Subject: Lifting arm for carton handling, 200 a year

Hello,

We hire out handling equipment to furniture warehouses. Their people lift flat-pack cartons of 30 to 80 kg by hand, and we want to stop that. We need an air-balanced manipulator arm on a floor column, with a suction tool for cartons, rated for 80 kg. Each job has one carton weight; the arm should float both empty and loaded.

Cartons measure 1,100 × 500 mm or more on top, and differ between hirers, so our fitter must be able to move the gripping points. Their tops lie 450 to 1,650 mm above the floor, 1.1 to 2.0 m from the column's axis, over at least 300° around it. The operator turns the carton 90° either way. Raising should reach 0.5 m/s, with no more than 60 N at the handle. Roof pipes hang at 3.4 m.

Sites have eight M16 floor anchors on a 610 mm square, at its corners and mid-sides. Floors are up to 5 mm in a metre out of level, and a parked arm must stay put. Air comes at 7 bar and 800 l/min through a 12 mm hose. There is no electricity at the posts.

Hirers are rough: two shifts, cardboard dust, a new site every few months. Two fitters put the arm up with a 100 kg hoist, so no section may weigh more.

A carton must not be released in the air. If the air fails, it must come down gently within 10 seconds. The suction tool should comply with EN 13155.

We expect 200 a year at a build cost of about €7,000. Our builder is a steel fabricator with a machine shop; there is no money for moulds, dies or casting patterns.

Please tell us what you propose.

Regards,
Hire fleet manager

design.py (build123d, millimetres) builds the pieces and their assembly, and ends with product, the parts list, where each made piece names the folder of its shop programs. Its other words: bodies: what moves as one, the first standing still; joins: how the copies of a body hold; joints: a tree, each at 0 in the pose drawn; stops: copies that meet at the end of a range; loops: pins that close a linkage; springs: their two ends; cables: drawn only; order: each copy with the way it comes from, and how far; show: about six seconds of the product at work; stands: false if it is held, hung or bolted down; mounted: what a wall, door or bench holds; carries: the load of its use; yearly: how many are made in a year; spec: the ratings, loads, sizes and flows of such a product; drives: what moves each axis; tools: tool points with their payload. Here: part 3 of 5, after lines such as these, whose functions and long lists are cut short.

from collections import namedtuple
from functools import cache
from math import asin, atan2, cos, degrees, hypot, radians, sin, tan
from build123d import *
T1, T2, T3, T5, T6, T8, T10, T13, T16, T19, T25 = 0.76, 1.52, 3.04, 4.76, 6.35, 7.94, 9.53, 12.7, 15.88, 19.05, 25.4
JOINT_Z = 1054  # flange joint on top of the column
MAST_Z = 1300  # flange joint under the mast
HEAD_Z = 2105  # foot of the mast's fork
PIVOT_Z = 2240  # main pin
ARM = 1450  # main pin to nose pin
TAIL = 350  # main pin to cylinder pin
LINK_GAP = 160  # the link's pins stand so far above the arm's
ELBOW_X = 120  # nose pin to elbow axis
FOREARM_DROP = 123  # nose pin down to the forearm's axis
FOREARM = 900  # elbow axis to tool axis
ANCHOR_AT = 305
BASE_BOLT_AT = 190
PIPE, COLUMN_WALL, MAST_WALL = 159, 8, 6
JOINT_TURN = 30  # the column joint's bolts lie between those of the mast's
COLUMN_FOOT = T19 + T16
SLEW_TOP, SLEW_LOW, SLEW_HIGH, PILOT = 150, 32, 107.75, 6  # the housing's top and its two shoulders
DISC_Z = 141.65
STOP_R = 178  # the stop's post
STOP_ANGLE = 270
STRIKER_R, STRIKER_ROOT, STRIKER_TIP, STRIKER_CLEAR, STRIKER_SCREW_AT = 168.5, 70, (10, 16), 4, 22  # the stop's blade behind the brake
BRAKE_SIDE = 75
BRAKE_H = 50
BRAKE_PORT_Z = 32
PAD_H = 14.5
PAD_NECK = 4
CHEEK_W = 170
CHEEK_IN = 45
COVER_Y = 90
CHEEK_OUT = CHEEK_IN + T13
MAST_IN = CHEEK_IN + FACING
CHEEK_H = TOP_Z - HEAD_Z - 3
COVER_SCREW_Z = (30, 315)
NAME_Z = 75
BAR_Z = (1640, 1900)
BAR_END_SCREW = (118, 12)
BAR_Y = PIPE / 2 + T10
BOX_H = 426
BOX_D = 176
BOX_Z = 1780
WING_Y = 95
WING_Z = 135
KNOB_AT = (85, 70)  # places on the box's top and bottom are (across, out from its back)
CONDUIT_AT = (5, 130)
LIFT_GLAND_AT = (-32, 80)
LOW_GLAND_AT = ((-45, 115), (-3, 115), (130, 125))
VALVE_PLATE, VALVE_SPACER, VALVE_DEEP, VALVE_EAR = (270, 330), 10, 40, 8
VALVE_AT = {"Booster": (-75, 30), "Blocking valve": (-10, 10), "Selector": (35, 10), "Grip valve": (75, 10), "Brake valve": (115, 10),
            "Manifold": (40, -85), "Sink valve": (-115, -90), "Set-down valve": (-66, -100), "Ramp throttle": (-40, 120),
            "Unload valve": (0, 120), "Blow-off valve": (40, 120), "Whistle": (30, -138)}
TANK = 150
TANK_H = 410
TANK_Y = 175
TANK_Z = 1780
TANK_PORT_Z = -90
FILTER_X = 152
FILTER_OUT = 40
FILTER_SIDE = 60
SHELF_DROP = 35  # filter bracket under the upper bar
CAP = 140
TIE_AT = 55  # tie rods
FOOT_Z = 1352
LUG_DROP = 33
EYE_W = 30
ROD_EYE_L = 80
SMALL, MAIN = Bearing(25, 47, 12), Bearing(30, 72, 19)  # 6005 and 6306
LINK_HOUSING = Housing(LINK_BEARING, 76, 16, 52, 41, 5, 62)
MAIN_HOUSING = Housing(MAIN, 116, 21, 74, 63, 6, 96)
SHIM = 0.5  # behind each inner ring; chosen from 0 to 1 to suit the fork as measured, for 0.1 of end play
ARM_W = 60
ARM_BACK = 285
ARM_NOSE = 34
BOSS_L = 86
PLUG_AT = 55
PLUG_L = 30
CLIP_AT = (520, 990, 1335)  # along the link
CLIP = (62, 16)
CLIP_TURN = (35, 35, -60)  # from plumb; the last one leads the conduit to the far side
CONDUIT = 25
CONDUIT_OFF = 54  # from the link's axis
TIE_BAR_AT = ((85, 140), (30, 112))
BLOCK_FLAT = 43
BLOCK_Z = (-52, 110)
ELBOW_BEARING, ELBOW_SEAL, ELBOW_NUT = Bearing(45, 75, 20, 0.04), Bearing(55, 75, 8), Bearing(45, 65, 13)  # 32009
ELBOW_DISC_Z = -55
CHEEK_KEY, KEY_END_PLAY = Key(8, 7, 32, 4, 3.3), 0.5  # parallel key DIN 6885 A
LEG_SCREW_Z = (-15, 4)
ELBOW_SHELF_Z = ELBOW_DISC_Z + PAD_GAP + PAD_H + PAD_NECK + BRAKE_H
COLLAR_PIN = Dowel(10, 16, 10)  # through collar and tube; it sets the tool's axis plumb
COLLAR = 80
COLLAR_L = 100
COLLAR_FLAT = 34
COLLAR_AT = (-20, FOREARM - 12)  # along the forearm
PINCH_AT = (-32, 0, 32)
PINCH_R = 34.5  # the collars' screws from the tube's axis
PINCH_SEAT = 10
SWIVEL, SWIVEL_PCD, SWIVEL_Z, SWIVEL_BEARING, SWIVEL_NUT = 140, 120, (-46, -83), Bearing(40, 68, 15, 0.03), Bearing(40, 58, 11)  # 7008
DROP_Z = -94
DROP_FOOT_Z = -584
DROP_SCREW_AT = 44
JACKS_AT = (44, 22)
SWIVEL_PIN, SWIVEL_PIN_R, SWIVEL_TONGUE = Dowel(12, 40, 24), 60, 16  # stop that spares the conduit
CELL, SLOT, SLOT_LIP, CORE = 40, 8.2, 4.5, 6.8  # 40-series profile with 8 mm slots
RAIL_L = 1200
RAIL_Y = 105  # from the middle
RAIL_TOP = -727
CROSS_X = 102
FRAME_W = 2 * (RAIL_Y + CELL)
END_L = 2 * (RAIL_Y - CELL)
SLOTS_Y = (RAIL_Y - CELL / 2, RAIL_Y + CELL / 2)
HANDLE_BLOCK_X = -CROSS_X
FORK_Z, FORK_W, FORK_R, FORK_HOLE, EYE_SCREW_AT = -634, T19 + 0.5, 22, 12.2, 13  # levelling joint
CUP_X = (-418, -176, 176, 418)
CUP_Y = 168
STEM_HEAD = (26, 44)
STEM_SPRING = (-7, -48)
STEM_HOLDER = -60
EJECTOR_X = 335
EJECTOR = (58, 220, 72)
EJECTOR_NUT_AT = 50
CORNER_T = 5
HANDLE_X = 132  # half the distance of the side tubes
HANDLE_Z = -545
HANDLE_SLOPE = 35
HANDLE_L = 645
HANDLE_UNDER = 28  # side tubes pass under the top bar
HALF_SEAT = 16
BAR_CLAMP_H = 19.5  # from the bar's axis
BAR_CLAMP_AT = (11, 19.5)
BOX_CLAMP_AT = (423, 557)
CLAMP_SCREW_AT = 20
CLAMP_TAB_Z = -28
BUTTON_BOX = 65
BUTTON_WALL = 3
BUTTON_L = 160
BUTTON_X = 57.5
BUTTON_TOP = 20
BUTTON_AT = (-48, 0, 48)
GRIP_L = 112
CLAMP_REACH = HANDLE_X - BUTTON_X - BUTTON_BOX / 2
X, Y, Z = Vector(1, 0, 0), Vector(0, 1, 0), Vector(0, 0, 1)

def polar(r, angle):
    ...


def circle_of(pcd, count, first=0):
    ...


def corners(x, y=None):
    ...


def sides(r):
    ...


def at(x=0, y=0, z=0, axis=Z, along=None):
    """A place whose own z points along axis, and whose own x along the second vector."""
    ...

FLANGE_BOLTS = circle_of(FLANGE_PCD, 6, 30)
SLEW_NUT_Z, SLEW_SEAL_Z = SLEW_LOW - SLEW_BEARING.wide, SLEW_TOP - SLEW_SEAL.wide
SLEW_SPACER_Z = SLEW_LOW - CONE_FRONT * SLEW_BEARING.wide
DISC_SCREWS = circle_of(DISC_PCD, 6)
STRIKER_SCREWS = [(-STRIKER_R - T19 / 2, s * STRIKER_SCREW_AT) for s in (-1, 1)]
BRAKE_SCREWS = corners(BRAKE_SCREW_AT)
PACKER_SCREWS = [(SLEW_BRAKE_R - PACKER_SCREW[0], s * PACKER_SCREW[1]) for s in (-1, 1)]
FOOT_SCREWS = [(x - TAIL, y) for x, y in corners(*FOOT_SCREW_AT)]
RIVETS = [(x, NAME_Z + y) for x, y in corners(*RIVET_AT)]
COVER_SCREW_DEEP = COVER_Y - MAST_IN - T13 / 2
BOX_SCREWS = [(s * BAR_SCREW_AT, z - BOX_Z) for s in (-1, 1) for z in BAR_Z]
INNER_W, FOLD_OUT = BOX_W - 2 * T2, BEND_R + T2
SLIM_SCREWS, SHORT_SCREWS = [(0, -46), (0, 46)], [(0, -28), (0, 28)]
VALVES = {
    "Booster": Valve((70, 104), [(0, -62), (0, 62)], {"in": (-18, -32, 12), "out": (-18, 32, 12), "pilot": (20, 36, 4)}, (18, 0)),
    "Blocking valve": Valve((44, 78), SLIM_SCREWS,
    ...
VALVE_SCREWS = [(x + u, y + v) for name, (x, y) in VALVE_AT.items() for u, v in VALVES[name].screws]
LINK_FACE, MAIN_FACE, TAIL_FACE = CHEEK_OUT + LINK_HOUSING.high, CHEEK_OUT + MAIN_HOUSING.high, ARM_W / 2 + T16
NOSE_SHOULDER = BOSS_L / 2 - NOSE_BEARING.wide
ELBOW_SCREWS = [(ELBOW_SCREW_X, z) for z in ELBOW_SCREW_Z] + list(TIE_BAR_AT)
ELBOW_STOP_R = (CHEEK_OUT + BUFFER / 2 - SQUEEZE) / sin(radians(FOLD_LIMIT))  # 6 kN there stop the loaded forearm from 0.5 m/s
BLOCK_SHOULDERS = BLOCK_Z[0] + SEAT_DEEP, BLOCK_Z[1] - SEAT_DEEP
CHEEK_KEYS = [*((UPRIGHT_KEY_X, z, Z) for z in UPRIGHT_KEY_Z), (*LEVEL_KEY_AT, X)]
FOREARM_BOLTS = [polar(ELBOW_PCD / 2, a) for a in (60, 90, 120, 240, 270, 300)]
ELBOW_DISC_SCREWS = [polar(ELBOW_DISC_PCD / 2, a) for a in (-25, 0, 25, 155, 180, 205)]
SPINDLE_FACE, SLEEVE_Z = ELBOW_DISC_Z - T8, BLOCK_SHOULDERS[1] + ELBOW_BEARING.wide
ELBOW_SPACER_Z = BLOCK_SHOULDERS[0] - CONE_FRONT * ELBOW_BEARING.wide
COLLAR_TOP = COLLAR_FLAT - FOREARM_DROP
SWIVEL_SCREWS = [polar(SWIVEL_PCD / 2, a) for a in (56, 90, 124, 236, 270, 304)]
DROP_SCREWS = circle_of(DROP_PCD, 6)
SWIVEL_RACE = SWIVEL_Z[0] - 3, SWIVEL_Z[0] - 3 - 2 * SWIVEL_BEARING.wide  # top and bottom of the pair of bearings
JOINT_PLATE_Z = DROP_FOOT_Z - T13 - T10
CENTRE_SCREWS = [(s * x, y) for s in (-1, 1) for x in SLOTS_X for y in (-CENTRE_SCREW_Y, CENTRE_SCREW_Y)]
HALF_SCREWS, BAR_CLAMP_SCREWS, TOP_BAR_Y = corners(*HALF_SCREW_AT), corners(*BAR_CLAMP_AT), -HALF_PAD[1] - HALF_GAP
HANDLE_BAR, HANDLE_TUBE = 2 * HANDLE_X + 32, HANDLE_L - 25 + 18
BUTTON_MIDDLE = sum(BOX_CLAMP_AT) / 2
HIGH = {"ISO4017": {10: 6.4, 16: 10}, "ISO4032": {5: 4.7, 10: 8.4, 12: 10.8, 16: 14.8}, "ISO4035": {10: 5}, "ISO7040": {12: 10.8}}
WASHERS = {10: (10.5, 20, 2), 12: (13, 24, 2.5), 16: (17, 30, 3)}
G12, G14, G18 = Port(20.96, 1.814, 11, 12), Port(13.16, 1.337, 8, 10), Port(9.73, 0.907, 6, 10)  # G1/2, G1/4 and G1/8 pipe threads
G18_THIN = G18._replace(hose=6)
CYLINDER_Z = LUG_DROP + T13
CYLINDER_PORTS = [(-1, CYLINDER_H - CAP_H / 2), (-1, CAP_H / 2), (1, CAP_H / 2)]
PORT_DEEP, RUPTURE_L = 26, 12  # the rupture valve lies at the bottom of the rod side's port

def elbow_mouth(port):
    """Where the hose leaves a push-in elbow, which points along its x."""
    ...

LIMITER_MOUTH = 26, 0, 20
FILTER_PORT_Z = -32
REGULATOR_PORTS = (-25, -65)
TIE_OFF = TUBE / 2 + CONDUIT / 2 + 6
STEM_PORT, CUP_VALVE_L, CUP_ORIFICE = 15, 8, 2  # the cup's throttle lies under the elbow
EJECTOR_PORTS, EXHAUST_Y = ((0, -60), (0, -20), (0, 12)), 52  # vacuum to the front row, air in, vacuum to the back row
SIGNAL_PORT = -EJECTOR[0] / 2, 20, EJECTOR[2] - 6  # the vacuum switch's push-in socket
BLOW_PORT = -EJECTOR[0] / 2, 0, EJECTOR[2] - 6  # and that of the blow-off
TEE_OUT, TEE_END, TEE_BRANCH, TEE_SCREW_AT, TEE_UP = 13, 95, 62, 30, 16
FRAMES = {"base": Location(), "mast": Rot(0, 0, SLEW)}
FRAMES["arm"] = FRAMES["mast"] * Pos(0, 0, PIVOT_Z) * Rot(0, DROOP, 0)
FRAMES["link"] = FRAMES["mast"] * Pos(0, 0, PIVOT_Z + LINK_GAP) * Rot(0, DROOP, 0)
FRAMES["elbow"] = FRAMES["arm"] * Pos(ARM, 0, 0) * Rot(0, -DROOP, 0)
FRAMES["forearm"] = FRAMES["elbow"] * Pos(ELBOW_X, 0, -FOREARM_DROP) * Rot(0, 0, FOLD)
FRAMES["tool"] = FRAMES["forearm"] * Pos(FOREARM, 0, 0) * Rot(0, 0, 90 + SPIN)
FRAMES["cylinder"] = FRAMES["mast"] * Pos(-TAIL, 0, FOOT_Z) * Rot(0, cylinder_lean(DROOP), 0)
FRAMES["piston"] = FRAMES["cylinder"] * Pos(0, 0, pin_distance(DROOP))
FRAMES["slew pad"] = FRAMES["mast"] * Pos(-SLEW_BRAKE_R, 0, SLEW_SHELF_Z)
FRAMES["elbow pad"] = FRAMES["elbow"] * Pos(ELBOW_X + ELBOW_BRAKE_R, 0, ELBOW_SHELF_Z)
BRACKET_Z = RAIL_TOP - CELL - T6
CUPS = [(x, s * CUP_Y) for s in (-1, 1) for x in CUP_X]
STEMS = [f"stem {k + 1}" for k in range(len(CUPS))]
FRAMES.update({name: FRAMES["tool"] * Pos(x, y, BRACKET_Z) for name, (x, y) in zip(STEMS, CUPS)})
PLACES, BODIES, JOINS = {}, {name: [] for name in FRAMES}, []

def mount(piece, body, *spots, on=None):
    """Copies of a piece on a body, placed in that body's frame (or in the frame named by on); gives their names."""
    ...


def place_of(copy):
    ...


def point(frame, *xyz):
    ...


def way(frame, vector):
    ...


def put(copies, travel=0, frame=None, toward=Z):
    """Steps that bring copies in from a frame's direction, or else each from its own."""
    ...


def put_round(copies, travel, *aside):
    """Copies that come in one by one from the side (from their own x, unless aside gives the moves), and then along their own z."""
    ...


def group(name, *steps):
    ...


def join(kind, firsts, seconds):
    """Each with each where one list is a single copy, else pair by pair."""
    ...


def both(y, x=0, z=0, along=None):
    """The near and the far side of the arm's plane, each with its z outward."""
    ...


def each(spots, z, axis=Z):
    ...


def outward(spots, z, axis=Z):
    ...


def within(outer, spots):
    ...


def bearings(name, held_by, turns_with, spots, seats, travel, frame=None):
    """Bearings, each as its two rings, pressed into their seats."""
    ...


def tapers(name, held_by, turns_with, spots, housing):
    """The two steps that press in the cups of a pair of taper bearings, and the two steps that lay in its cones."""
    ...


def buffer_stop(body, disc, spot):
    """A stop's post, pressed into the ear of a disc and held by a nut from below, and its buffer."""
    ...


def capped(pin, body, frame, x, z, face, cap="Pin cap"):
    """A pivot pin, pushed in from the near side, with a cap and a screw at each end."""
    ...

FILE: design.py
def housed(body, pin_body, x, z, spec, name):
    """Two bearing housings on a pair of cheeks, with the spacers, the shims, the bearings and the pin between them."""
    main = spec is MAIN_HOUSING
    housings = mount(f"{name} bearing housing", body, *both(CHEEK_OUT, x, z))
    screws = mount(f"{name} housing screw", body, *within(both(CHEEK_OUT, x, z), each(circle_of(spec.pcd, 4), spec.high)))
    spacers = mount(f"{name} spacer", pin_body, *both((BOSS_L if main else EYE_W) / 2, x, z), on=body)
    face = CHEEK_OUT + spec.high
    shims = mount("Main shim" if main else "Pivot shim", pin_body, *both(face - spec.bearing.wide - SHIM, x, z), on=body)
    return (put(housings, 10) + put(screws, 35) + put(spacers, 65) + put(shims, 25)
            + bearings(f"{name} bearing", body, pin_body, both(face - spec.bearing.wide, x, z), housings, 25)
            + capped(f"{name} pin", pin_body, body, x, z, face, "Main cap" if main else "Pin cap"))


def flange_bolts(body, head_z, nut_z, turned=0):
    spots = [tuple(Vector(*spot).rotate(Axis.Z, turned))[:2] for spot in FLANGE_BOLTS]
    return (put_round(mount("Flange bolt", body, *outward(spots, head_z)), 47)
            + put_round(mount("Flange washer", body, *outward(spots, nut_z, -Z)), 22)
            + put_round(mount("Flange nut", body, *outward(spots, nut_z - WASHERS[12][2], -Z)), 20))


def brake(body, pad_body, turned, elbow):
    """A brake cylinder with its pad and fitting, built on the bench."""
    spot = Rot(0, 0, turned)
    unit = mount("Brake barrel", body, spot, on=pad_body) + mount("Brake piston", pad_body, spot)
    pad, lining = (mount(piece, pad_body, Pos(0, 0, -BRAKE_H - PAD_NECK - PAD_H)) for piece in ("Brake pad", "Brake lining"))
    join("glue", lining, pad)
    fitting = mount(elbow, body, spot * at(BRAKE_SIDE / 2, 0, -BRAKE_PORT_Z, X, Y), on=pad_body)
    return put(unit) + put(pad, 20, toward=-Z) + put(lining, 10, toward=-Z) + put(fitting, 10)


# ---- pedestal: fillet welds, MIG
ANCHORS = corners(ANCHOR_AT) + sides(ANCHOR_AT)
floor = mount("Floor plate", "base", Location())
anchors = mount("Anchor stud", "base", *each(ANCHORS, 75))  # what lies in the concrete is left out
base_plate, column = mount("Base plate", "base", Pos(0, 0, T19)), mount("Column", "base", Pos(0, 0, COLUMN_FOOT))
gussets = mount("Gusset", "base", *[Rot(0, 0, 45 + 90 * k) * at(PIPE / 2, T13 / 2, COLUMN_FOOT, -Y) for k in range(4)])
column_flange = mount("Flange", "base", Pos(0, 0, JOINT_Z - T13) * Rot(0, 0, JOINT_TURN))
join("weld", base_plate + gussets + column_flange, column)
join("weld", gussets, base_plate)
ORDER = (put(floor) + put(anchors, 80) + put(mount("Anchor washer", "base", *each(ANCHORS, T19)), 60)
         + put(mount("Anchor nut", "base", *each(ANCHORS, T19 + WASHERS[16][2])), 60)
         + group("pedestal", put(base_plate), put(column, 20), put(gussets, 30, toward=X), put(column_flange, 20)) + put(["@pedestal"], 60, "base")
         + put(mount("Base washer", "base", *each(corners(BASE_BOLT_AT), COLUMN_FOOT)), 10)
         + put(mount("Base bolt", "base", *each(corners(BASE_BOLT_AT), COLUMN_FOOT + WASHERS[16][2])), 40))

# ---- slew joint
slew_housing = mount("Slew housing", "base", Pos(0, 0, JOINT_Z))
housing_flange = mount("Flange", "base", Pos(0, 0, JOINT_Z) * Rot(0, 0, JOINT_TURN))
on_disc = Rot(0, 0, STOP_ANGLE) * Pos(0, 0, JOINT_Z + DISC_Z)
disc_ring, slew_disc = mount("Disc ring", "base", on_disc * Pos(0, 0, -T10)), mount("Slew disc", "base", on_disc)
slew_spindle, spindle_flange = mount("Slew spindle", "mast", Pos(0, 0, JOINT_Z)), mount("Flange", "mast", Pos(0, 0, MAST_Z - T13))
join("weld", housing_flange + disc_ring, slew_housing)
join("weld", spindle_flange, slew_spindle)
cups, upper_cone, lower_cone = tapers("Slew bearing", "base", "mast", [at(z=JOINT_Z + SLEW_HIGH), at(z=JOINT_Z + SLEW_LOW, axis=-Z)], slew_housing)
ORDER += (group("spindle", put(slew_spindle), put(spindle_flange, 25))
          + group("slew joint", put(slew_housing), put(housing_flange, 25, toward=-Z), put(disc_ring, 25), put(slew_disc, 15),
                  put(mount("Disc screw", "base", *within([on_disc], each(DISC_SCREWS, T8))), 20),
                  buffer_stop("base", slew_disc, on_disc * Pos(STOP_R, 0, T8)), cups, upper_cone,
                  put(join("press", mount("Slew seal", "base", Pos(0, 0, JOINT_Z + SLEW_SEAL_Z)), slew_housing), 15), put(["@spindle"], 180, "base"),
                  put(mount("Slew spacer", "mast", Pos(0, 0, JOINT_Z + SLEW_SPACER_Z)), 140, toward=-Z), lower_cone,
                  put(mount("Slew nut", "mast", at(z=JOINT_Z + SLEW_NUT_Z, axis=-Z)), 35))
          + put(["@slew joint"], 30, "base") + flange_bolts("base", JOINT_Z + T13, JOINT_Z - T13, JOINT_TURN))

# ---- mast
mast_bracket, mast_tube = mount("Mast bracket", "mast", Pos(0, 0, MAST_Z)), mount("Mast tube", "mast", Pos(0, 0, MAST_Z + T16))
rib, head_plate = mount("Mast rib", "mast", at(-PIPE / 2, -T10 / 2, MAST_Z + T16, Y, -X)), mount("Head plate", "mast", Pos(0, 0, HEAD_Z - T13))
cheeks, head_tie = mount("Mast cheek", "mast", *both(MAST_IN, z=HEAD_Z)), mount("Head tie", "mast", Pos(0, 0, HEAD_Z + CHEEK_H - 20))
bars = mount("Mast bar", "mast", *[spot for z in BAR_Z for spot in both(PIPE / 2, z=z)])
join("weld", mast_bracket + rib + head_plate + bars, mast_tube)
join("weld", rib, mast_bracket)
join("weld", cheeks, head_plate)
join("weld", cheeks, head_tie)
foot_plate, foot_lug = mount("Foot plate", "mast", Pos(-TAIL, 0, MAST_Z + T16)), mount("Foot lug", "mast", at(-TAIL, T25 / 2, FOOT_Z, -Y))
join("weld", foot_lug, foot_plate)
slew_shelf = mount("Slew brake shelf", "mast", Location(), on="slew pad")
ORDER += (group("mast", put(mast_bracket), put(mast_tube, 20), put(rib, 30, toward=X), put(bars, 20), put(head_plate, 20), put(cheeks, 20, "base"),
                put(head_tie, 30))
          + put(["@mast"], 30, "base") + flange_bolts("mast", MAST_Z + T16, MAST_Z - T13)
          + group("slew brake", brake("mast", "slew pad", -90, "Small elbow"), put(slew_shelf, 10),
                  put(mount("Shelf screw", "mast", *each(BRAKE_SCREWS, T10), on="slew pad"), 25),
                  put(mount("Brake packer", "mast", Pos(0, 0, T10), on="slew pad"), 20))
          + put(["@slew brake"], 150, "mast", -X) + put(mount("Packer screw", "mast", *each(PACKER_SCREWS, T10 + 2 * T16), on="slew pad"), 45)
          + put(mount("Striker", "mast", at(-STRIKER_R - T19, 0, MAST_Z, X)), 60, "mast", -X)
          + put(mount("Striker screw", "mast", *each(STRIKER_SCREWS, MAST_Z + T16)), 35)
          + group("foot", put(foot_plate), put(foot_lug, 20, "base")) + put(["@foot"], 30, "base")
          + put(mount("Foot screw", "mast", *each(FOOT_SCREWS, MAST_Z + T16 + T10)), 35))

# ---- arm and link
arm_tube = mount("Arm tube", "arm", Location())
main_boss, nose_boss = mount("Main boss", "arm", at(axis=-Y)), mount("Nose boss", "arm", at(ARM, axis=-Y))
tail_cheeks = mount("Tail cheek", "arm", *[at(-TAIL, s * ARM_W / 2, 0, Y * s, Z * -s) for s in (-1, 1)])
end_plates = mount("Arm end plate", "arm", at(-ARM_BACK, axis=-X), at(ARM + ARM_NOSE, axis=X))
join("weld", main_boss + nose_boss + tail_cheeks + end_plates, arm_tube)
link_ends = [at(axis=X, along=Z), at(ARM, axis=-X, along=Z)]
link_tube = mount("Link tube", "link", at(PLUG_AT + PLUG_L, axis=X))
plugs, eyes, eye_nuts = ([mount(piece, "link", end * spot)[0] for piece, end in zip((f"Link {part}", f"Left link {part}"), link_ends)]
                         for part, spot in (("plug", at(z=PLUG_AT)), ("eye", at(axis=-Z)), ("nut", at(z=PLUG_AT, axis=-Z))))
join("weld", plugs, link_tube)
clips = [(X * s, Vector(0, -sin(radians(turned)), -cos(radians(turned)))) for s, turned in zip(CLIP_AT, CLIP_TURN)]
link_collars = join("clamp", mount("Link collar", "link", *[at(*spot, X, out) for spot, out in clips]), link_tube)
holders = mount("Conduit holder", "link", *[at(*(spot + out * (CLIP[0] / 2)), out) for spot, out in clips])
ORDER += (group("arm", put(arm_tube), put(main_boss + nose_boss, 90), put(end_plates + tail_cheeks, 10),
                put(mount("Nose spacer", "elbow", at(0, NOSE_SHOULDER, 0, -Y)), 80),
                bearings("Nose bearing", "arm", "elbow", both(NOSE_SHOULDER, ARM), nose_boss, 35),
                bearings("Pivot bearing", "arm", "piston", both(TAIL_FACE - SMALL.wide, -TAIL), tail_cheeks, 20))
          + put(["@arm"], 1650, "arm", -X) + housed("mast", "arm", 0, PIVOT_Z, MAIN_HOUSING, "Main")
          + group("near eye", put(eyes[:1]), put(eye_nuts[:1], 70, toward=-Z)) + group("far eye", put(eyes[1:]), put(eye_nuts[1:], 70, toward=-Z))
          + group("link", put(link_tube), put(plugs, 20, toward=-Z), put(link_collars, ARM - CLIP_AT[0]), put(holders, 12),
                  put(["@near eye"], 50, "link", -X), put(["@far eye"], 50, "link", X))
          + put(["@link"], 200, "link", X) + housed("mast", "link", 0, PIVOT_Z + LINK_GAP, LINK_HOUSING, "Link"))

# ---- elbow
elbow_housing = mount("Elbow housing", "elbow", Pos(ELBOW_X, 0, 0))
on_spindle = Pos(0, 0, FOREARM_DROP)
elbow_spindle, elbow_disc = mount("Elbow spindle", "forearm", on_spindle), mount("Elbow disc", "forearm", on_spindle * Pos(0, 0, SPINDLE_FACE))
cheek_keys = join("press", mount("Cheek key", "elbow", *[spot for x, z, runs in CHEEK_KEYS for spot in both(CHEEK_IN - CHEEK_KEY.deep, x, z, runs)]),
                  elbow_housing)
elbow_seals = join("press", mount("Elbow seal", "elbow", at(ELBOW_X, 0, BLOCK_Z[1] - ELBOW_SEAL.wide),
                                  at(ELBOW_X, 0, BLOCK_Z[0] + ELBOW_SEAL.wide, -Z)), elbow_housing)
elbow_shelf, leg = mount("Elbow brake shelf", "elbow", Location(), on="elbow pad"), mount("Elbow brake leg", "elbow",
        at(ELBOW_X + BLOCK_FLAT, 0, ELBOW_SHELF_Z, X))
join("weld", leg, elbow_shelf)
near_cheek, far_cheek = mount("Near elbow cheek", "elbow", at(0, -CHEEK_IN, 0, -Y)), mount("Far elbow cheek", "elbow", at(0, CHEEK_OUT, 0, -Y))
cheek_screws = [mount("Cheek screw", "elbow", *[at(x, s * CHEEK_OUT, z, Y * s) for x, z in ELBOW_SCREWS]) for s in (-1, 1)]
cups, upper_cone, lower_cone = tapers("Elbow bearing", "elbow", "forearm",
                                      [at(ELBOW_X, 0, BLOCK_SHOULDERS[1]), at(ELBOW_X, 0, BLOCK_SHOULDERS[0], -Z)], elbow_housing)
ORDER += (group("elbow spindle", put(elbow_spindle), put(elbow_disc, 200),
                put(mount("Elbow disc screw", "forearm", *within([on_spindle], each(ELBOW_DISC_SCREWS, ELBOW_DISC_Z))), 20),
                buffer_stop("forearm", elbow_disc, on_spindle * Pos(ELBOW_STOP_R, 0, ELBOW_DISC_Z)))
          + group("brake bracket", put(elbow_shelf), put(leg, 20, "base", -Z)) + group("elbow brake", brake("elbow", "elbow pad", 0, "Brake elbow"))
          + group("elbow", put(elbow_housing), put(cheek_keys, 10), cups, lower_cone, put(elbow_seals[1:], 12), put(["@elbow spindle"], 190, "base", -Z),
                  put(mount("Elbow spacer", "forearm", on_spindle * Pos(0, 0, ELBOW_SPACER_Z)), 155), upper_cone,
                  put(elbow_seals[:1], 30), put(mount("Seal sleeve", "forearm", on_spindle * Pos(0, 0, SLEEVE_Z)), 35),
                  put(mount("Elbow nut", "forearm", on_spindle * Pos(0, 0, BLOCK_Z[1] + 1)), 20),
                  put(["@brake bracket"], 30, "elbow", X),
                  put(mount("Leg screw", "elbow", *[at(ELBOW_X + BLOCK_FLAT + T10, 0, z, X) for z in LEG_SCREW_Z]), 25),
                  put(["@elbow brake"], 100, "elbow", X), put(mount("Brake screw", "elbow", *each(BRAKE_SCREWS, T13), on="elbow pad"), 30),
                  put(near_cheek, 20), put(mount("Tie bar", "elbow", *[at(x, 0, z, Y) for x, z in TIE_BAR_AT]), 30), put(cheek_screws[0], 30),
                  put(far_cheek, 20, toward=-Z), put(cheek_screws[1], 30))
          + put(["@elbow"], 150, "elbow", X) + put(mount("Nose washer", "elbow", *both(BOSS_L / 2)), 80, "elbow", -X)
          + capped("Short pin", "elbow", "elbow", 0, 0, CHEEK_OUT) + housed("elbow", "link", 0, LINK_GAP, LINK_HOUSING, "Link"))

# ---- lift cylinder
cylinder_plate, lugs = mount("Cylinder plate", "cylinder", Pos(0, 0, LUG_DROP)), mount("Cylinder lug", "cylinder",
        *[at(0, s * (CHEEK_OUT - T16), 0, Y * s, X * s) for s in (-1, 1)])
join("weld", lugs, cylinder_plate)
lift_unit = mount("Cylinder barrel", "cylinder", Pos(0, 0, CYLINDER_Z)) + mount("Cylinder piston", "piston", Location())
ports = [at(0, s * CAP / 2, CYLINDER_Z + z, Y * s, X * -s) for s, z in CYLINDER_PORTS]
lift_elbow = mount("Large elbow", "cylinder", ports[0] * Rot(0, 0, 125))
ORDER += (group("cylinder foot", put(cylinder_plate), put(lugs, 20, "cylinder", -Z),
                bearings("Pivot bearing", "cylinder", "mast", both(CHEEK_OUT - SMALL.wide), lugs, 20))
          + group("cylinder", put(lift_unit), put(["@cylinder foot"], 35, "cylinder", -Z),
                  put(mount("Cylinder nut", "cylinder", *each(corners(TIE_AT), LUG_DROP, -Z)), 20),
                  put(mount("Rod nut", "piston", at(z=-ROD_EYE_L, axis=-Z)), 60, toward=-Z), put(mount("Rod eye", "piston", Location()), 45),
                  put(mount("Rupture valve", "cylinder", ports[0] * Pos(0, 0, -PORT_DEEP)), 30),
                  put(lift_elbow + mount("Speed limiter", "cylinder", *ports[1:]), 15),
                  put(mount("Silencer", "cylinder", *within(ports[1:], [at(*LIMITER_MOUTH, X)])), 15),
                  put_round(mount("Pivot shim", "mast", *both(CHEEK_OUT - SMALL.wide - SHIM), on="cylinder"), -8, Vector(way("cylinder", X * -90))),
                  put_round(mount("Foot spacer", "mast", *both(T25 / 2), on="cylinder"), -8, Vector(way("cylinder", X * -90))))
          + put_round(mount("Pivot shim", "piston", *both(TAIL_FACE - SMALL.wide - SHIM)), -8, Vector(way("arm", X * -80)))
          + put_round(mount("Tail spacer", "piston", *both(EYE_W / 2)), -8, Vector(way("arm", X * -80)))
          + put(["@cylinder"], 200, "mast", -X) + capped("Short pin", "mast", "cylinder", 0, 0, CHEEK_OUT)
          + capped("Tail pin", "piston", "piston", 0, 0, TAIL_FACE))

# ---- forearm, tool swivel and drop tube
forearm_flange = mount("Forearm flange", "forearm", on_spindle)
collar_spots = [at(COLLAR_AT[0], axis=X, along=Y), at(COLLAR_AT[1], axis=X, along=-Y)]
collars, swivel_cap = mount("Forearm collar", "forearm", *collar_spots), mount("Swivel cap", "forearm", Pos(FOREARM, 0, 0))
join("weld", collars, forearm_flange + swivel_cap)
forearm_tube = mount("Forearm tube", "forearm", at(COLLAR_AT[0] - COLLAR_L / 2, axis=X))
join("clamp", collars, forearm_tube)
pinch_screws = [mount("Pinch screw", "forearm", *[spot * at(-PINCH_R, -PINCH_SEAT, z, -Y) for z in PINCH_AT]) for spot in collar_spots]
collar_pins = join("press", mount("Collar pin", "forearm", *within(collar_spots, [at(COLLAR / 2 - 0.5 - COLLAR_PIN.long, axis=X)])), collars)
edge_bushes = join("press", mount("Edge bush", "forearm", *[at(x + s * COLLAR_L / 2, axis=X * s) for x, s in zip(COLLAR_AT, (-1, 1))]), forearm_tube)
drum, swivel_spindle = mount("Swivel drum", "forearm", Pos(FOREARM, 0, 0)), mount("Swivel spindle", "tool", Location())
swivel_pin = join("press", mount("Swivel stop pin", "forearm", at(FOREARM - SWIVEL_PIN_R, 0, SWIVEL_Z[1] + SWIVEL_PIN.deep, -Z)), drum)
drop_flange, drop_tube, drop_foot = mount("Drop flange", "tool", Pos(0, 0, DROP_Z - T10)), mount("Drop tube", "tool",
        Pos(0, 0, DROP_FOOT_Z)), mount("Drop foot", "tool", Pos(0, 0, DROP_FOOT_Z - T13))
join("weld", drop_flange + drop_foot, drop_tube)
ORDER += (group("root collar", put(forearm_flange), put(collars[:1], 20, "base", -Z)) + put(["@root collar"], 20, "base", -Z)
          + put(mount("Forearm bolt", "forearm", *within([on_spindle], each(FOREARM_BOLTS, COLLAR_TOP, -Z))), 30)
          + put(forearm_tube, 110) + put(collar_pins[:1], 20) + put(pinch_screws[0], 50)
          + group("tip collar", put(swivel_cap), put(collars[1:], 20, "base"))
          + group("swivel", put(drum), put(swivel_pin, 27),
                  *[bearings("Swivel bearing", "forearm", "tool", [Pos(FOREARM, 0, SWIVEL_RACE[1] + k * SWIVEL_BEARING.wide)], drum, 35)
                    for k in range(2)],
                  put(swivel_spindle, 50, toward=-Z), put(mount("Swivel nut", "tool", Pos(0, 0, SWIVEL_RACE[0])), 15),
                  put(["@tip collar"], 20, "base"),
                  put(mount("Swivel screw", "forearm", *within([Pos(FOREARM, 0, 0)], each(SWIVEL_SCREWS, -COLLAR_FLAT))), 30))
          + put(["@swivel"], 110, "forearm", X) + put(collar_pins[1:], 20) + put(pinch_screws[1], 50) + put(edge_bushes, 15)
          + group("drop tube", put(drop_foot), put(drop_tube, 20), put(drop_flange, 20)) + put(["@drop tube"], 40, "base", -Z)
          + put_round(mount("Drop screw", "tool", *outward(DROP_SCREWS, DROP_Z - T10, -Z)), 25))

# ---- suction frame
RAIL_Z, CROSS_TOP = RAIL_TOP - CELL / 2, RAIL_TOP + CELL


def slot_screws(spots, screw="Frame screw"):
    """For each (face of a profile, thickness on it): the screw and the nut in the slot, which runs along the place's x."""
    return mount("Slot nut", "tool", *[face for face, _ in spots]), mount(screw, "tool", *[face * Pos(0, 0, thick) for face, thick in spots])


long_rails = mount("Long rail", "tool", *[at(0, s * RAIL_Y, RAIL_Z, X, Y) for s in (-1, 1)])
cross_rails = mount("Cross rail", "tool", *[at(s * CROSS_X, 0, RAIL_Z + CELL, Y) for s in (-1, 1)])
end_rails = mount("End rail", "tool", *[at(s * (RAIL_L - CELL) / 2, 0, RAIL_Z, Y) for s in (-1, 1)])
top_corners = [at(s * (CROSS_X + CELL), t * y, RAIL_TOP, Z, X * s) for s in (-1, 1) for t in (-1, 1) for y in SLOTS_Y]
end_corners = [at(s * (RAIL_L / 2 - CELL), t * END_L / 2, RAIL_Z, -Y * t, -X * s) for s in (-1, 1) for t in (-1, 1)]
foot_nuts, foot_screws = slot_screws([(spot * Pos(CELL / 2, 0, 0), CORNER_T) for spot in top_corners + end_corners])
cross_nuts, cross_screws = slot_screws([(spot * at(0, 0, CELL / 2, X, Y), CORNER_T) for spot in top_corners])
end_nuts, end_screws = slot_screws([(spot * at(0, 0, CELL / 2, X, Z), CORNER_T) for spot in end_corners])
cup_nuts, cup_screws = slot_screws([(at(x, s * y, RAIL_TOP - CELL, -Z), T6) for s in (-1, 1) for x in CUP_X for y in SLOTS_Y], "Bracket screw")
ejector_nuts, ejector_screws = slot_screws([(at(EJECTOR_X + x, y, RAIL_TOP), T6) for x, y in corners(EJECTOR_NUT_AT, SLOTS_Y[0])], "Bracket screw")
tee_spots = [at(0, s * FRAME_W / 2, RAIL_Z, Y * s, X * -s) for s in (-1, 1)]
tee_nuts, tee_screws = slot_screws([(spot * Pos(x, 0, 0), 5) for spot in tee_spots for x in (-TEE_SCREW_AT, TEE_SCREW_AT)])
centre_nuts, centre_screws = slot_screws([(at(x, y, CROSS_TOP, Z, Y), T10) for x, y in CENTRE_SCREWS], "Centre screw")
corner_brackets = mount("Corner bracket", "tool", *top_corners, *end_corners)
rail_caps = mount("Rail cap", "tool", *[at(s * RAIL_L / 2, t * RAIL_Y, RAIL_Z, X * s) for t in (-1, 1) for s in (-1, 1)],
                *[at(s * CROSS_X, t * FRAME_W / 2, RAIL_Z + CELL, Y * t) for s in (-1, 1) for t in (-1, 1)])
join("press", rail_caps, [name for name in long_rails + cross_rails for _ in range(2)])
stems = [mount("Stem", name, Location())[0] for name in STEMS]
bushes = mount("Stem bush", "tool", *each(CUPS, BRACKET_Z))
springs = mount("Stem spring", "tool", *each(CUPS, BRACKET_Z + STEM_SPRING[1]))
cup_heading = [X * (x / abs(x)) for x, _ in CUPS]
cup_elbows = [mount("Small elbow", name, at(z=STEM_HEAD[1], along=(heading + Y * (y / CUP_Y) * 0.3).normalized()))[0]
              for name, heading, (_, y) in zip(STEMS, cup_heading, CUPS)]
on_ejector, on_block = Pos(EJECTOR_X, 0, RAIL_TOP + T6), Pos(HANDLE_BLOCK_X, 0, CROSS_TOP + T10)
ejector_elbows = mount("Ejector elbow", "tool", *[on_ejector * at(x, y, EJECTOR[2], along=-X) for x, y in EJECTOR_PORTS])
joint_plate, joint_lugs = mount("Joint plate", "tool", Pos(0, 0, JOINT_PLATE_Z)), mount("Joint lug", "tool",
        *[at(0, s * FORK_W / 2, FORK_Z, Y * s, X * s) for s in (-1, 1)])
join("weld", joint_lugs, joint_plate)
jacks = mount("Jack screw", "tool", *each(corners(*JACKS_AT), CROSS_TOP + T10 + HIGH["ISO4017"][10], -Z))  # they level the frame, and press it against the fork's bolt
jack_nuts = mount("Jack nut", "tool", *each(corners(*JACKS_AT), JOINT_PLATE_Z, -Z))
ORDER += (group("left end", put(end_rails[:1]), put(end_nuts[:2], END_L, "tool", Y))
          + group("right end", put(end_rails[1:]), put(end_nuts[2:], END_L, "tool", Y))
          + group("centre", put(mount("Centre plate", "tool", Pos(0, 0, CROSS_TOP))),
                  put(mount("Eye lug", "tool", at(0, T19 / 2, FORK_Z, -Y)), 20, "base"),
                  put(mount("Eye screw", "tool", *[at(s * EYE_SCREW_AT, 0, CROSS_TOP, -Z) for s in (-1, 1)]), 30))
          + group("frame", put(long_rails), put(foot_nuts + cup_nuts + ejector_nuts + tee_nuts, RAIL_L, "tool", X),
                  put(["@left end", "@right end"], 50, "base"),
                  put(cross_rails, 20, "base"), put(cross_nuts + centre_nuts, FRAME_W, "tool", Y), put(corner_brackets, 50, "base"),
                  put(foot_screws[:8], 18), put_round(cross_screws, 18, Z * 120),
                  *[put_round(pair, 18, (spot * Pos(30, 0, 30)).position - spot.position, Z * 80)
                    for spot, *pair in zip(end_corners, foot_screws[8:], end_screws)], put(rail_caps, 12), put(["@centre"], 30, "base"),
                  put(centre_screws, 25), put(mount("Handle block", "tool", on_block), 20),
                  put(mount("Block screw", "tool", *within([on_block], each(SLIM_SCREWS, VALVE_EAR))), 20),
                  put(mount("Cup bracket", "tool", *[at(x, 0, BRACKET_Z, Z, X * (y / CUP_Y)) for x, y in CUPS]), 10, toward=-Z), put(cup_screws, 20),
                  *[put([bush, stem, spring], 50, "base", -Z) for bush, stem, spring in zip(bushes, stems, springs)],
                  put(mount("Stem nut", "tool", *each(CUPS, BRACKET_Z + T6)), 45),
                  put([mount("Cup", name, Pos(0, 0, STEM_HOLDER))[0] for name in STEMS], 12, toward=-Z),
                  put([mount("Cup valve", name, Pos(0, 0, STEM_HEAD[1] - STEM_PORT))[0] for name in STEMS], 20), put(cup_elbows, 10),
                  put(mount("Tee strip", "tool", *tee_spots), 10), put(tee_screws, 18),
                  put(mount("Ejector foot", "tool", *[Pos(EJECTOR_X, s * SLOTS_Y[0], RAIL_TOP) for s in (-1, 1)]), 10), put(ejector_screws, 20),
                  put(mount("Ejector", "tool", on_ejector), 10),
                  put(mount("Ejector screw", "tool", *[on_ejector * Pos(0, s * SLOTS_Y[0], EJECTOR[2]) for s in (-1, 1)]), 85),
                  put(ejector_elbows + mount("Ejector silencer", "tool", on_ejector * Pos(0, EXHAUST_Y, EJECTOR[2])), 15))
          + group("jacks", put(jacks), put(jack_nuts, 30, toward=-Z))
          + group("fork", put(joint_plate), put(joint_lugs, 20, "base", -Z), put(["@jacks"], 25, "base", -Z))
          + put(["@fork"], 30, "base", -Z) + put(mount("Fork screw", "tool", *each(corners(DROP_SCREW_AT), DROP_FOOT_Z)), 25)
          + put(["@frame"], 80, "base", -Z)
          + put(mount("Fork bolt", "tool", at(0, -FORK_W / 2 - T13, FORK_Z, -Y)), 65)
          + put(mount("Fork nut", "tool", at(0, FORK_W / 2 + T13, FORK_Z, Y)), 25))

# ---- handle
on_collar, BAR_SPOTS = Pos(0, 0, HANDLE_Z), ((0, 0), (-HANDLE_L, -HANDLE_UNDER))
FRAMES["handle"] = FRAMES["tool"] * Pos(0, TOP_BAR_Y, HANDLE_Z) * Rot(HANDLE_SLOPE, 0, 0)
halves = join("clamp", mount("Front collar half", "tool", on_collar) + mount("Back collar half", "tool", on_collar), drop_tube)

top_bar, low_bar = (mount("Handle bar", "tool", at(-HANDLE_BAR / 2, y, z, X), on="handle") for y, z in BAR_SPOTS)
side_tubes = mount("Handle tube", "tool", *[at(s * HANDLE_X, 18, -HANDLE_UNDER, -Y) for s in (-1, 1)], on="handle")
cross_clamps = mount("Cross clamp", "tool", *[Pos(s * HANDLE_X, 0, 0) for s in (-1, 1)], on="handle")
tee_clamps = mount("Tee clamp", "tool", *[Pos(s * HANDLE_X, -HANDLE_L, -HANDLE_UNDER) for s in (-1, 1)], on="handle")
join("clamp", cross_clamps + tee_clamps, side_tubes)
join("clamp", cross_clamps, top_bar)
join("clamp", tee_clamps, low_bar)
side_grips = join("press", mount("Grip", "tool", *[at(s * HANDLE_X, -BUTTON_MIDDLE, -HANDLE_UNDER, -Y) for s in (-1, 1)], on="handle"), side_tubes)
low_grips = join("press", mount("Grip", "tool", *[at(s * (GRIP_L / 2 + 3), -HANDLE_L, -HANDLE_UNDER, X * s) for s in (-1, 1)], on="handle"), low_bar)
tube_plugs = mount("Tube plug", "tool", *[at(s * HANDLE_BAR / 2, y, z, X * s) for y, z in BAR_SPOTS for s in (-1, 1)],
                   *[at(s * HANDLE_X, 18, -HANDLE_UNDER, Y) for s in (-1, 1)], on="handle")
join("press", tube_plugs, 2 * top_bar + 2 * low_bar + side_tubes)
bar_clamps = join("clamp", mount("Bar clamp", "tool", *[at(s * BAR_CLAMP_AT[0] - T16 / 2, TOP_BAR_Y, HANDLE_Z, X, Z) for s in (-1, 1)]), top_bar)
ORDER += (put(halves[:1], 40, "tool", -Y) + put(halves[1:], 40, "tool", Y)
          + put(mount("Collar screw", "tool", *[on_collar * at(x, HALF_SEAT, z, Y) for x, z in HALF_SCREWS]), 35)
          + group("handle", put(low_bar), put(low_grips, 140), put(tee_clamps[:1], 40, "handle", -X), put(tee_clamps[1:], 40, "handle", X),
                  put(side_tubes, 55, "handle", Y),
                  put(side_grips, HANDLE_L, "handle", Y),
                  group("top bar", put(top_bar), put(cross_clamps[:1], 40, "handle", -X), put(cross_clamps[1:], 40, "handle", X)),
                  put(["@top bar"], 45, "handle", Y),
                  put(tube_plugs, 15))
          + put(["@handle"], 30, "tool", -Y) + put(bar_clamps, 30, "tool", -Y)
          + put(mount("Bar clamp screw", "tool", *[on_collar * at(x, TOP_BAR_Y - BAR_CLAMP_H, z, -Y) for x, z in BAR_CLAMP_SCREWS]), 35))
for s, side_tube, top_valve in zip((-1, 1), side_tubes, ("Vacuum indicator", "Brake toggle")):
    box_spot = at(s * BUTTON_X, -BUTTON_MIDDLE, BUTTON_TOP - BUTTON_BOX / 2 - HANDLE_UNDER, -Y * s, X * s)
    clamp_spots = [at(s * HANDLE_X, -down, -HANDLE_UNDER, -Y * s, X * s) for down in BOX_CLAMP_AT]
    face = Pos(s * BUTTON_X, -BUTTON_MIDDLE, BUTTON_TOP - HANDLE_UNDER)
    button_box = mount("Button box", "tool", box_spot, on="handle")
    lids = mount("Gland lid", "tool", face * at(0, BUTTON_L / 2, -BUTTON_BOX / 2, Y), on="handle") + mount("Box lid", "tool",
            face * at(0, -BUTTON_L / 2, -BUTTON_BOX / 2, -Y), on="handle")
    valves = mount("Lever valve", "tool", *[face * at(0, y, 0, Z, X * s) for y in BUTTON_AT[:2]], on="handle") + mount(top_valve, "tool",
            face * Pos(0, BUTTON_AT[2], 0), on="handle")
    bases, caps = mount("Clamp base", "tool", *clamp_spots, on="handle"), mount("Clamp cap", "tool", *clamp_spots, on="handle")
    join("press", lids, button_box)
    join("clamp", bases + caps, [side_tube])
    ORDER += (group(top_valve + " box", put(button_box), put(bases, 10, toward=X),
                    put(mount("Tab screw", "tool", *within(clamp_spots, [at(8 - CLAMP_REACH, CLAMP_TAB_Z, 0, X)]), on="handle"), 20),
                    *[put_round(mount("Tab nut", "tool", spot * at(-CLAMP_REACH - BUTTON_WALL, CLAMP_TAB_Z, 0, -X), on="handle"), 10,
                                Vector(way("handle", Y * end))) for spot, end in zip(clamp_spots, (60, -60))],
                    put(valves, 30), put(lids, 10))
              + put([f"@{top_valve} box"], 70, "handle", -Z) + put(caps, 20, "handle")
              + put(mount("Clamp screw", "tool", *within(clamp_spots, [at(t * CLAMP_SCREW_AT, 10, 0, Y) for t in (-1, 1)]), on="handle"), 25))
TIE_Z, TIE_WAY = (-215, -400), Vector(*polar(1, 165))
ORDER += [{"put": [name], "in_place": "tied"}
          for name in join("tie", mount("Conduit tie", "tool", *[at(z=z, along=TIE_WAY) for z in TIE_Z]), drop_tube)]

# ---- control box, tank, filter regulator and covers
FRAMES["box"] = FRAMES["mast"] * at(0, -BAR_Y, BOX_Z, -Y)
PLATE_FACE = T2 + VALVE_SPACER + T5
chassis = mount("Box chassis", "mast", Location(), on="box")
wing_spots = [at(x, y, WING_Y, X * (x / abs(x))) for x, y in corners(INNER_W / 2, WING_Z)]
clinch_nuts = join("press", mount("Clinch nut", "mast", *within(wing_spots, [at(z=-T2, axis=-Z)]), on="box"), chassis)
top_spot, low_spot = (lambda x, z: at(x, BOX_H / 2, z, Y)), (lambda x, z: at(x, -BOX_H / 2, z, -Y))
knob_spots = [at(s * KNOB_AT[0], BOX_H / 2, KNOB_AT[1], Y) for s in (-1, 1)]
gland_spots = [top_spot(*LIFT_GLAND_AT), *(low_spot(*p) for p in LOW_GLAND_AT)]
inside = [at(z=-T2, axis=-Z)]
regulators = mount("Precision regulator", "mast", *within(knob_spots, [Pos(0, 0, -T2)]), on="box")
valves = [mount(name, "mast", Pos(*spot, PLATE_FACE), on="box")[0] for name, spot in VALVE_AT.items()]
throttle = mount("Exhaust throttle", "mast", Pos(*VALVE_AT["Booster"], PLATE_FACE) * Pos(*VALVES["Booster"].exhaust, VALVE_DEEP), on="box")
on_tank, on_filter = Pos(0, TANK_Y, TANK_Z), Pos(FILTER_X, BAR_Y + FILTER_OUT, BAR_Z[1] - SHELF_DROP)
tank_elbow = mount("Large elbow", "mast", on_tank * at(TANK / 2 + 10, 0, TANK_PORT_Z, X, -Z))
filter_elbows = mount("Large elbow", "mast", *[on_filter * at(0, s * FILTER_SIDE / 2, FILTER_PORT_Z, Y * s, -Z) for s in (-1, 1)])
cover_spots = [at(0, s * COVER_Y, HEAD_Z, -Y * s, X * s) for s in (-1, 1)]
covers = mount("Head cover", "mast", *cover_spots)
ORDER += (group("box", put(chassis), put(clinch_nuts, 5),
                put(mount("Hose gland", "mast", *gland_spots, on="box") + mount("Conduit gland", "mast", top_spot(*CONDUIT_AT), on="box"), 15),
                put(mount("Gland nut", "mast", *within(gland_spots, inside), on="box")
                    + mount("Conduit nut", "mast", top_spot(*CONDUIT_AT) * inside[0], on="box"), 12))
          + put(["@box"], 30, "box") + put(mount("Plate spacer", "mast", *each(BOX_SCREWS, T2), on="box"), 180)
          + put(mount("Valve plate", "mast", Pos(0, 0, T2 + VALVE_SPACER), on="box"), 180)
          + put(mount("Box screw", "mast", *each(BOX_SCREWS, PLATE_FACE), on="box"), 180)
          + [{"put": regulators, "path": [[0, 0, -40], [round(160 * v, 3) for v in way("box", Z)]]}]
          + put(mount("Regulator nut", "mast", *knob_spots, on="box"), 40)
          + put(valves, 180) + put(mount("Valve screw", "mast", *each(VALVE_SCREWS, PLATE_FACE + VALVE_EAR), on="box"), 180)
          + put(throttle, 130)
          + put(mount("Box hood", "mast", at(z=BOX_D, axis=-Z), on="box"), 180, "box")
          + put(mount("Wing screw", "mast", *within(wing_spots, [Pos(0, 0, T2)]), on="box"), 15)
          + group("tank", put(mount("Tank", "mast", on_tank)),
                  put(tank_elbow + mount("Drain valve", "mast", on_tank * at(z=-TANK_H / 2 - 8, axis=-Z)), 15)) + put(["@tank"], 30, "mast", Y)
          + put(mount("Tank screw", "mast", *[at(x, BAR_Y + 3, BOX_Z + z, Y) for x, z in BOX_SCREWS]), 15)
          + put(mount("Filter bracket", "mast", on_filter * Rot(0, 0, 180)), 30, "mast", Y)
          + put(mount("Filter screw", "mast", *[at(BAR_END_SCREW[0], BAR_Y + T3, BAR_Z[1] + s * BAR_END_SCREW[1], Y) for s in (-1, 1)]), 15)
          + put(mount("Filter regulator", "mast", on_filter), 60, toward=-Z) + put(mount("Filter nut", "mast", on_filter * Pos(0, 0, T3)), 55)
          + put(filter_elbows, 13)
          + group("near cover", put(covers[:1]), put(mount("Name plate", "mast", cover_spots[0] * at(0, NAME_Z, 0, -Z)), 10),
                  put(mount("Plate rivet", "mast", *within(cover_spots[:1], each(RIVETS, -T1, -Z))), 10))
          + put(["@near cover"], 50, "mast", -Y) + put(covers[1:], 50, "mast", Y)
          + put(mount("Cover screw", "mast", *within(cover_spots,
                                                     [at(s * (CHEEK_W / 2 + T2), z, COVER_SCREW_DEEP, X * s) for s in (-1, 1)
                                                      for z in COVER_SCREW_Z])), 12))


# ---------------------------------------------------------------- hoses
OWNER = {"box": "mast", "handle": "tool"}
ARCH_MOST = 85  # under the hood
BUNDLE = {"ejector": (10, 5, -45), "elbow brake": (6, 7, 37), "blow-off": (6, 7, -127), "brake": (4, 8, 75), "release": (4, 8, 104),
          "grip": (4, 8, 133), "vacuum": (4, 8, 162), "handle": (4, 8, 191)}  # the hoses in the conduit's 20 mm bore: size, radius and angle
BUNDLE_TURN = 100  # at the tool
CONDUIT_END = TIE_WAY * (TIE_OFF + 20) - Z * 500


def via(frame, *spots):
    """Points of a hose in a frame, each (x, y, z) or (x, y, z, direction)."""
    return [(OWNER.get(frame, frame), Vector(point(frame, *spot[:3])), Vector(way(frame, spot[3])).normalized() if spot[3:] else None)
            for spot in spots]


def back(run):
    return [(body, spot, heading and -heading) for body, spot, heading in run[::-1]]


def out_of(copy, mouth, heading=Z, deep=6, straight=8):
    """A hose's end in the socket of a fitting, and the straight with which it leaves."""
    place, body = place_of(copy), next(name for name, held in BODIES.items() if copy in held)
    start = (place * Pos(mouth)).position
    heading = (place * Pos(Vector(mouth) + heading)).position - start
    return [(body, start + heading * far, heading) for far in (-deep, straight)]


def from_elbow(copy, port):
    return out_of(copy, elbow_mouth(port), X)


def from_valve(name, port):
    return out_of(f"{name}-1", (*VALVES[name].ports[port][:2], VALVE_DEEP + 8))


def hose(d, *runs):
    run = [spot for some in runs for spot in some]
    through = []
    for k, (body, spot, heading) in enumerate(run):
        heading = heading or sum(((b[1] - a[1]).normalized() for a, b in zip(run[max(k - 1, 0):k + 1], run[max(k, 1):k + 2])), Vector()).normalized()
        through.append([body, [round(v, 2) for v in spot], [round(v, 4) for v in heading]])
    return {"d": d, "finish": "black rubber", "through": through}


def jumper(first, second):
    """An arch of hose between two ports on the valve plate, each as (valve, port)."""
    start, end = from_valve(*first), from_valve(*second)
    (body, a, up), (_, b, _) = start[-1], end[-1]
    crown = (a + b) / 2 + up * min((b - a).length / 2, ARCH_MOST)
    return hose(VALVES[first[0]].ports[first[1]][2], start, [(body, crown, (b - a).normalized())], back(end))


def through_gland(spot, side):
    """From inside the box out through a gland in its top (side 1) or its bottom (side -1)."""
    return via("box", *[(spot[0], side * (BOX_H / 2 + far), spot[1], Y * side) for far in (-16, 32)])


def into_conduit(line):
    x, z = polar(*BUNDLE[line][1:])
    return via("box", *[(CONDUIT_AT[0] + x, BOX_H / 2 - far, CONDUIT_AT[1] + z, Y) for far in (40, 14)])


def to_conduit(line, valve, port, *spots):
    return hose(BUNDLE[line][0], from_valve(valve, port), via("box", *spots), into_conduit(line))


def from_conduit(line, *runs):
    return hose(BUNDLE[line][0], via("tool", (*(CONDUIT_END + Vector(*polar(*BUNDLE[line][1:])).rotate(Axis.Z, BUNDLE_TURN)), -Z)), *runs)


def along_link(*clip_numbers):
    return via("link", *[(*(clips[k][0] + clips[k][1] * CONDUIT_OFF + X * far), X) for k in clip_numbers for far in (-12, 12)])


def cup_hose(cup):
    """From a tee strip along the rail to one cup; the outer cups take the strip's ends, the inner ones its branches."""
    s, t = (v / abs(v) for v in CUPS[cup])
    strip, inner = f"Tee strip-{1 + (t > 0)}", abs(CUPS[cup][0]) == CUP_X[2]
    start = out_of(strip, (-s * t * TEE_BRANCH, TEE_UP, TEE_OUT + 20)) if inner else out_of(strip, (-s * t * TEE_END, TEE_UP, TEE_OUT), X * (-s * t))
    sweep = [(115, 240, -745), (227, 275, -747), (282, 226, -723)] if inner else [(170, 153, -742, X * s), (470, 153, -742, X * s), (548, 163, -743),
            (557, 209, -724), (502, 223, -711)]
    return hose(10, start, via("tool", *[(s * x, t * y, *rest) for x, y, *rest in sweep]), back(from_elbow(cup_elbows[cup], G18)))


# Supply: shop air, 7 bar, 800 l/min, by one 12 mm hose; there is nothing electric. At full flow 6.4 bar reach the manifold.
# The cylinder needs 2.7 bar for the empty arm and 5.7 with 80 kg; it takes 550 l/min at full speed, and the ejector 120.
# Filter regulator -> manifold; behind the manifold's check valve lies the 6 litre tank, which feeds all but the brakes.
# Lift: two precision regulators (empty, loaded) -> selector -> ramp throttle -> booster -> blocking valve -> 12 mm hose -> rupture valve
#   in the cylinder's port. The booster's exhaust throttle holds lowering to 0.55 m/s; the speed limiters shut the cap side when the
#   arm rises faster than 0.6 m/s, and the air shut in there cushions it.
# Grip: both grip levers -> two-hand valve in the handle block -> grip valve -> ejector -> two tee strips -> eight cup valves and cups.
#   From 0.7 bar of vacuum, at which the cups hold twice the rated load, the ejector's switch lifts the indicator and shifts the selector
#   to loaded; a carton that leaks more is not lifted. Under 0.4 bar the selector falls back to empty. The cup valves are fixed
#   throttles, which never shut: one open cup leaves the others their vacuum, and without a carton it stays under both thresholds.
# At rest the blocking valve cuts the booster off and joins the cylinder to the sink valve, which lets a load down at 0.3 m/s and shuts
#   at 2.8 bar: the empty arm stays up, and the loaded pressure is never shut in.
# Release: both release levers -> two-hand valve -> unload valve, which vents the blocking valve's pilot, and on to the set-down valve.
#   That opens only when the cylinder has fallen under 3 bar, which it can't while the carton hangs. It then resets the grip valve,
#   whose second outlet sends a pulse through the blow-off valve and a 6 mm hose to the ejector.
# Loss of supply: under 4.5 bar ahead of the check valve the whistle sounds and the blocking valve goes to rest. The load is down in
#   6 s at most, and the tank keeps the ejector at full vacuum for 8 s. The grip valve stays as set, so nothing blows off.
# Brakes: toggle on the handle -> brake valve, fed from ahead of the check valve -> 10 mm hose to the slew brake, 6 mm hose to the
#   elbow brake; no supply, brakes on. They park the arm with 94 and 69 N m.
# The hoses in the conduit are drawn up to it and on from it, and the four of each button box as the one sleeve that holds them
CABLES = [
    hose(12, from_elbow(filter_elbows[1], G12), via("mast", (105, 235, 1715), (20, 290, 1735), (-75, 335, 1715), (-190, 425, 1565)),
         via("base", (-555, 330, 1155), (-715, 400, 925), (-1085, 560, 570), (-1485, 800, 105), (-1680, 930, 7))),
    hose(12, from_elbow(filter_elbows[0], G12), via("mast", (205, 62, 1680), (255, 0, 1530), (185, -75, 1390), (20, -175, 1385)),
         back(through_gland(LOW_GLAND_AT[0], -1)),
         via("box", (-26, -132, 120)), back(from_valve("Manifold", "in"))),
    hose(12, from_valve("Manifold", "tank"), via("box", (109, -139, 125)), through_gland(LOW_GLAND_AT[2], -1),
         via("mast", (125, -170, 1420), (112, -60, 1385), (105, 80, 1450), (103, 165, 1580)),
         back(from_elbow(tank_elbow[0], G12))),
    hose(12, from_valve("Blocking valve", "cylinder"), via("box", (-17, 80, 122), (-29, 149, 98)), through_gland(LIFT_GLAND_AT, 1),
         via("mast", (-95, -160, 2095), (-225, -135, 2115), (-335, -120, 2050)), back(from_elbow(lift_elbow[0], G12))),
    hose(10, from_valve("Brake valve", "slew"), via("box", (105, -10, 140), (50, -105, 150)), through_gland(LOW_GLAND_AT[1], -1),
         via("mast", (25, -200, 1430), (90, -180, 1345), (90, -160, 1265), (10, -135, 1242), (-50, -82, 1242)),
         back(from_elbow("Small elbow-1", G18))),
    jumper(("Manifold", "booster"), ("Booster", "in")),
    jumper(("Booster", "out"), ("Blocking valve", "in")),
    jumper(("Blocking valve", "sink"), ("Sink valve", "in")),
    jumper(("Blocking valve", "sense"), ("Set-down valve", "sense")),
    jumper(("Manifold", "watch"), ("Unload valve", "in")),
    jumper(("Unload valve", "out"), ("Blocking valve", "pilot")),
    jumper(("Unload valve", "pilot on"), ("Set-down valve", "in")),
    jumper(("Set-down valve", "out"), ("Grip valve", "release")),
    jumper(("Selector", "out"), ("Ramp throttle", "in")),
    jumper(("Ramp throttle", "out"), ("Booster", "pilot")),
    jumper(("Manifold", "grip"), ("Grip valve", "in")),
    jumper(("Grip valve", "blow"), ("Blow-off valve", "in")),
    jumper(("Manifold", "brakes"), ("Brake valve", "in")),
    jumper(("Manifold", "whistle"), ("Whistle", "in")),
    jumper(("Manifold", "whistle pilot"), ("Whistle", "pilot")),
    *[hose(4, from_valve("Manifold", setting), via("box", (s * 35, 10, 156), (s * 75, 140, 156)),
           back(out_of(regulator, (0, -33, REGULATOR_PORTS[0]), -Y))) for regulator, setting, s in zip(regulators, ("empty", "loaded"), (-1, 1))],
    *[hose(4, out_of(regulator, (0, -33, REGULATOR_PORTS[1]), -Y), via("box", (s * 70, 115, 140), (35 + s * 18, 45, 122)),
           back(from_valve("Selector", setting))) for regulator, setting, s in zip(regulators, ("empty", "loaded"), (-1, 1))],
    to_conduit("ejector", "Grip valve", "ejector", (55, 80, 120)),
    to_conduit("blow-off", "Blow-off valve", "out", (26, 124, 112)),
    to_conduit("elbow brake", "Brake valve", "elbow", (85, 62, 140)),
    to_conduit("brake", "Brake valve", "pilot", (70, 60, 150)),
    to_conduit("release", "Unload valve", "pilot", (5, 140, 116)),
    to_conduit("grip", "Grip valve", "grip", (38, 60, 140)),
    to_conduit("vacuum", "Selector", "pilot", (20, 40, 136)),
    to_conduit("handle", "Manifold", "handle", (35, -25, 145), (5, 80, 140)),
    # the conduit is drawn without its corrugations
    hose(CONDUIT, via("box", *[(CONDUIT_AT[0], BOX_H / 2 + far, CONDUIT_AT[1], Y) for far in (-8, 40)]),
         via("mast", (30, -224, 2095), (95, -244, 2123), (207, -326, 2086), (335, -341, 2067), (391, -284, 2109)),
         via("link", (405, -185, 4), (384, -107, -35), (420, -52, -52)), along_link(0, 1, 2),
         via("elbow", (-61, 58, 122), (-123, 86, 9), (-171, 104, -88, Vector(-0.1, 0.1, -1))),
         via("forearm", (-230, -119, -75, Vector(-0.3, 0.8, 0.55)), (-218, -36, -20), (-115, 0, 0, X), (-70, 0, 0, X), (FOREARM + 40, 0, 0, X)),
         via("tool", (-132, -178, -25, -X), (-221, -117, -43), (-199, -14, -71), (-91, 24, -113),
             *[(*(TIE_WAY * TIE_OFF + Z * (z + far)), -Z) for z in TIE_Z for far in (14, -2)], (*CONDUIT_END, -Z))),
    hose(6, from_elbow("Brake elbow-1", G18_THIN), via("elbow", (205, 100, 0), (60, 110, 45), (-85, 75, 75))),
    from_conduit("ejector", via("tool", (-62, 62, -578), (10, 105, -620), (130, 70, -625), (220, -10, -628)), back(from_elbow(ejector_elbows[1], G14))),
    from_conduit("blow-off", via("tool", (-56, 70, -566), (10, 108, -608), (134, 74, -614), (235, 12, -648)), back(out_of("Ejector-1", BLOW_PORT, -X))),
    *[from_conduit(line, back(from_valve("Handle block", line))) for line in ("handle", "grip", "release", "brake", "vacuum")],
    hose(4, from_valve("Handle block", "switch"), via("tool", (-98, 52, -596), (-60, 96, -604), (8, 114, -624), (134, 78, -632), (235, 28, -650)),
         back(out_of("Ejector-1", SIGNAL_PORT, -X))),
    *[hose(10, from_elbow(ejector_elbows[port], G14),
           via("tool", (220, t * 105, -650), (140, t * 180, -698), (60, t * 250, -718), (9, t * 227, -729)),
           back(out_of(f"Tee strip-{1 + (t > 0)}", (0, TEE_UP, TEE_OUT + 20)))) for port, t in ((0, -1), (2, 1))],
    *[cup_hose(cup) for cup in range(len(CUPS))],
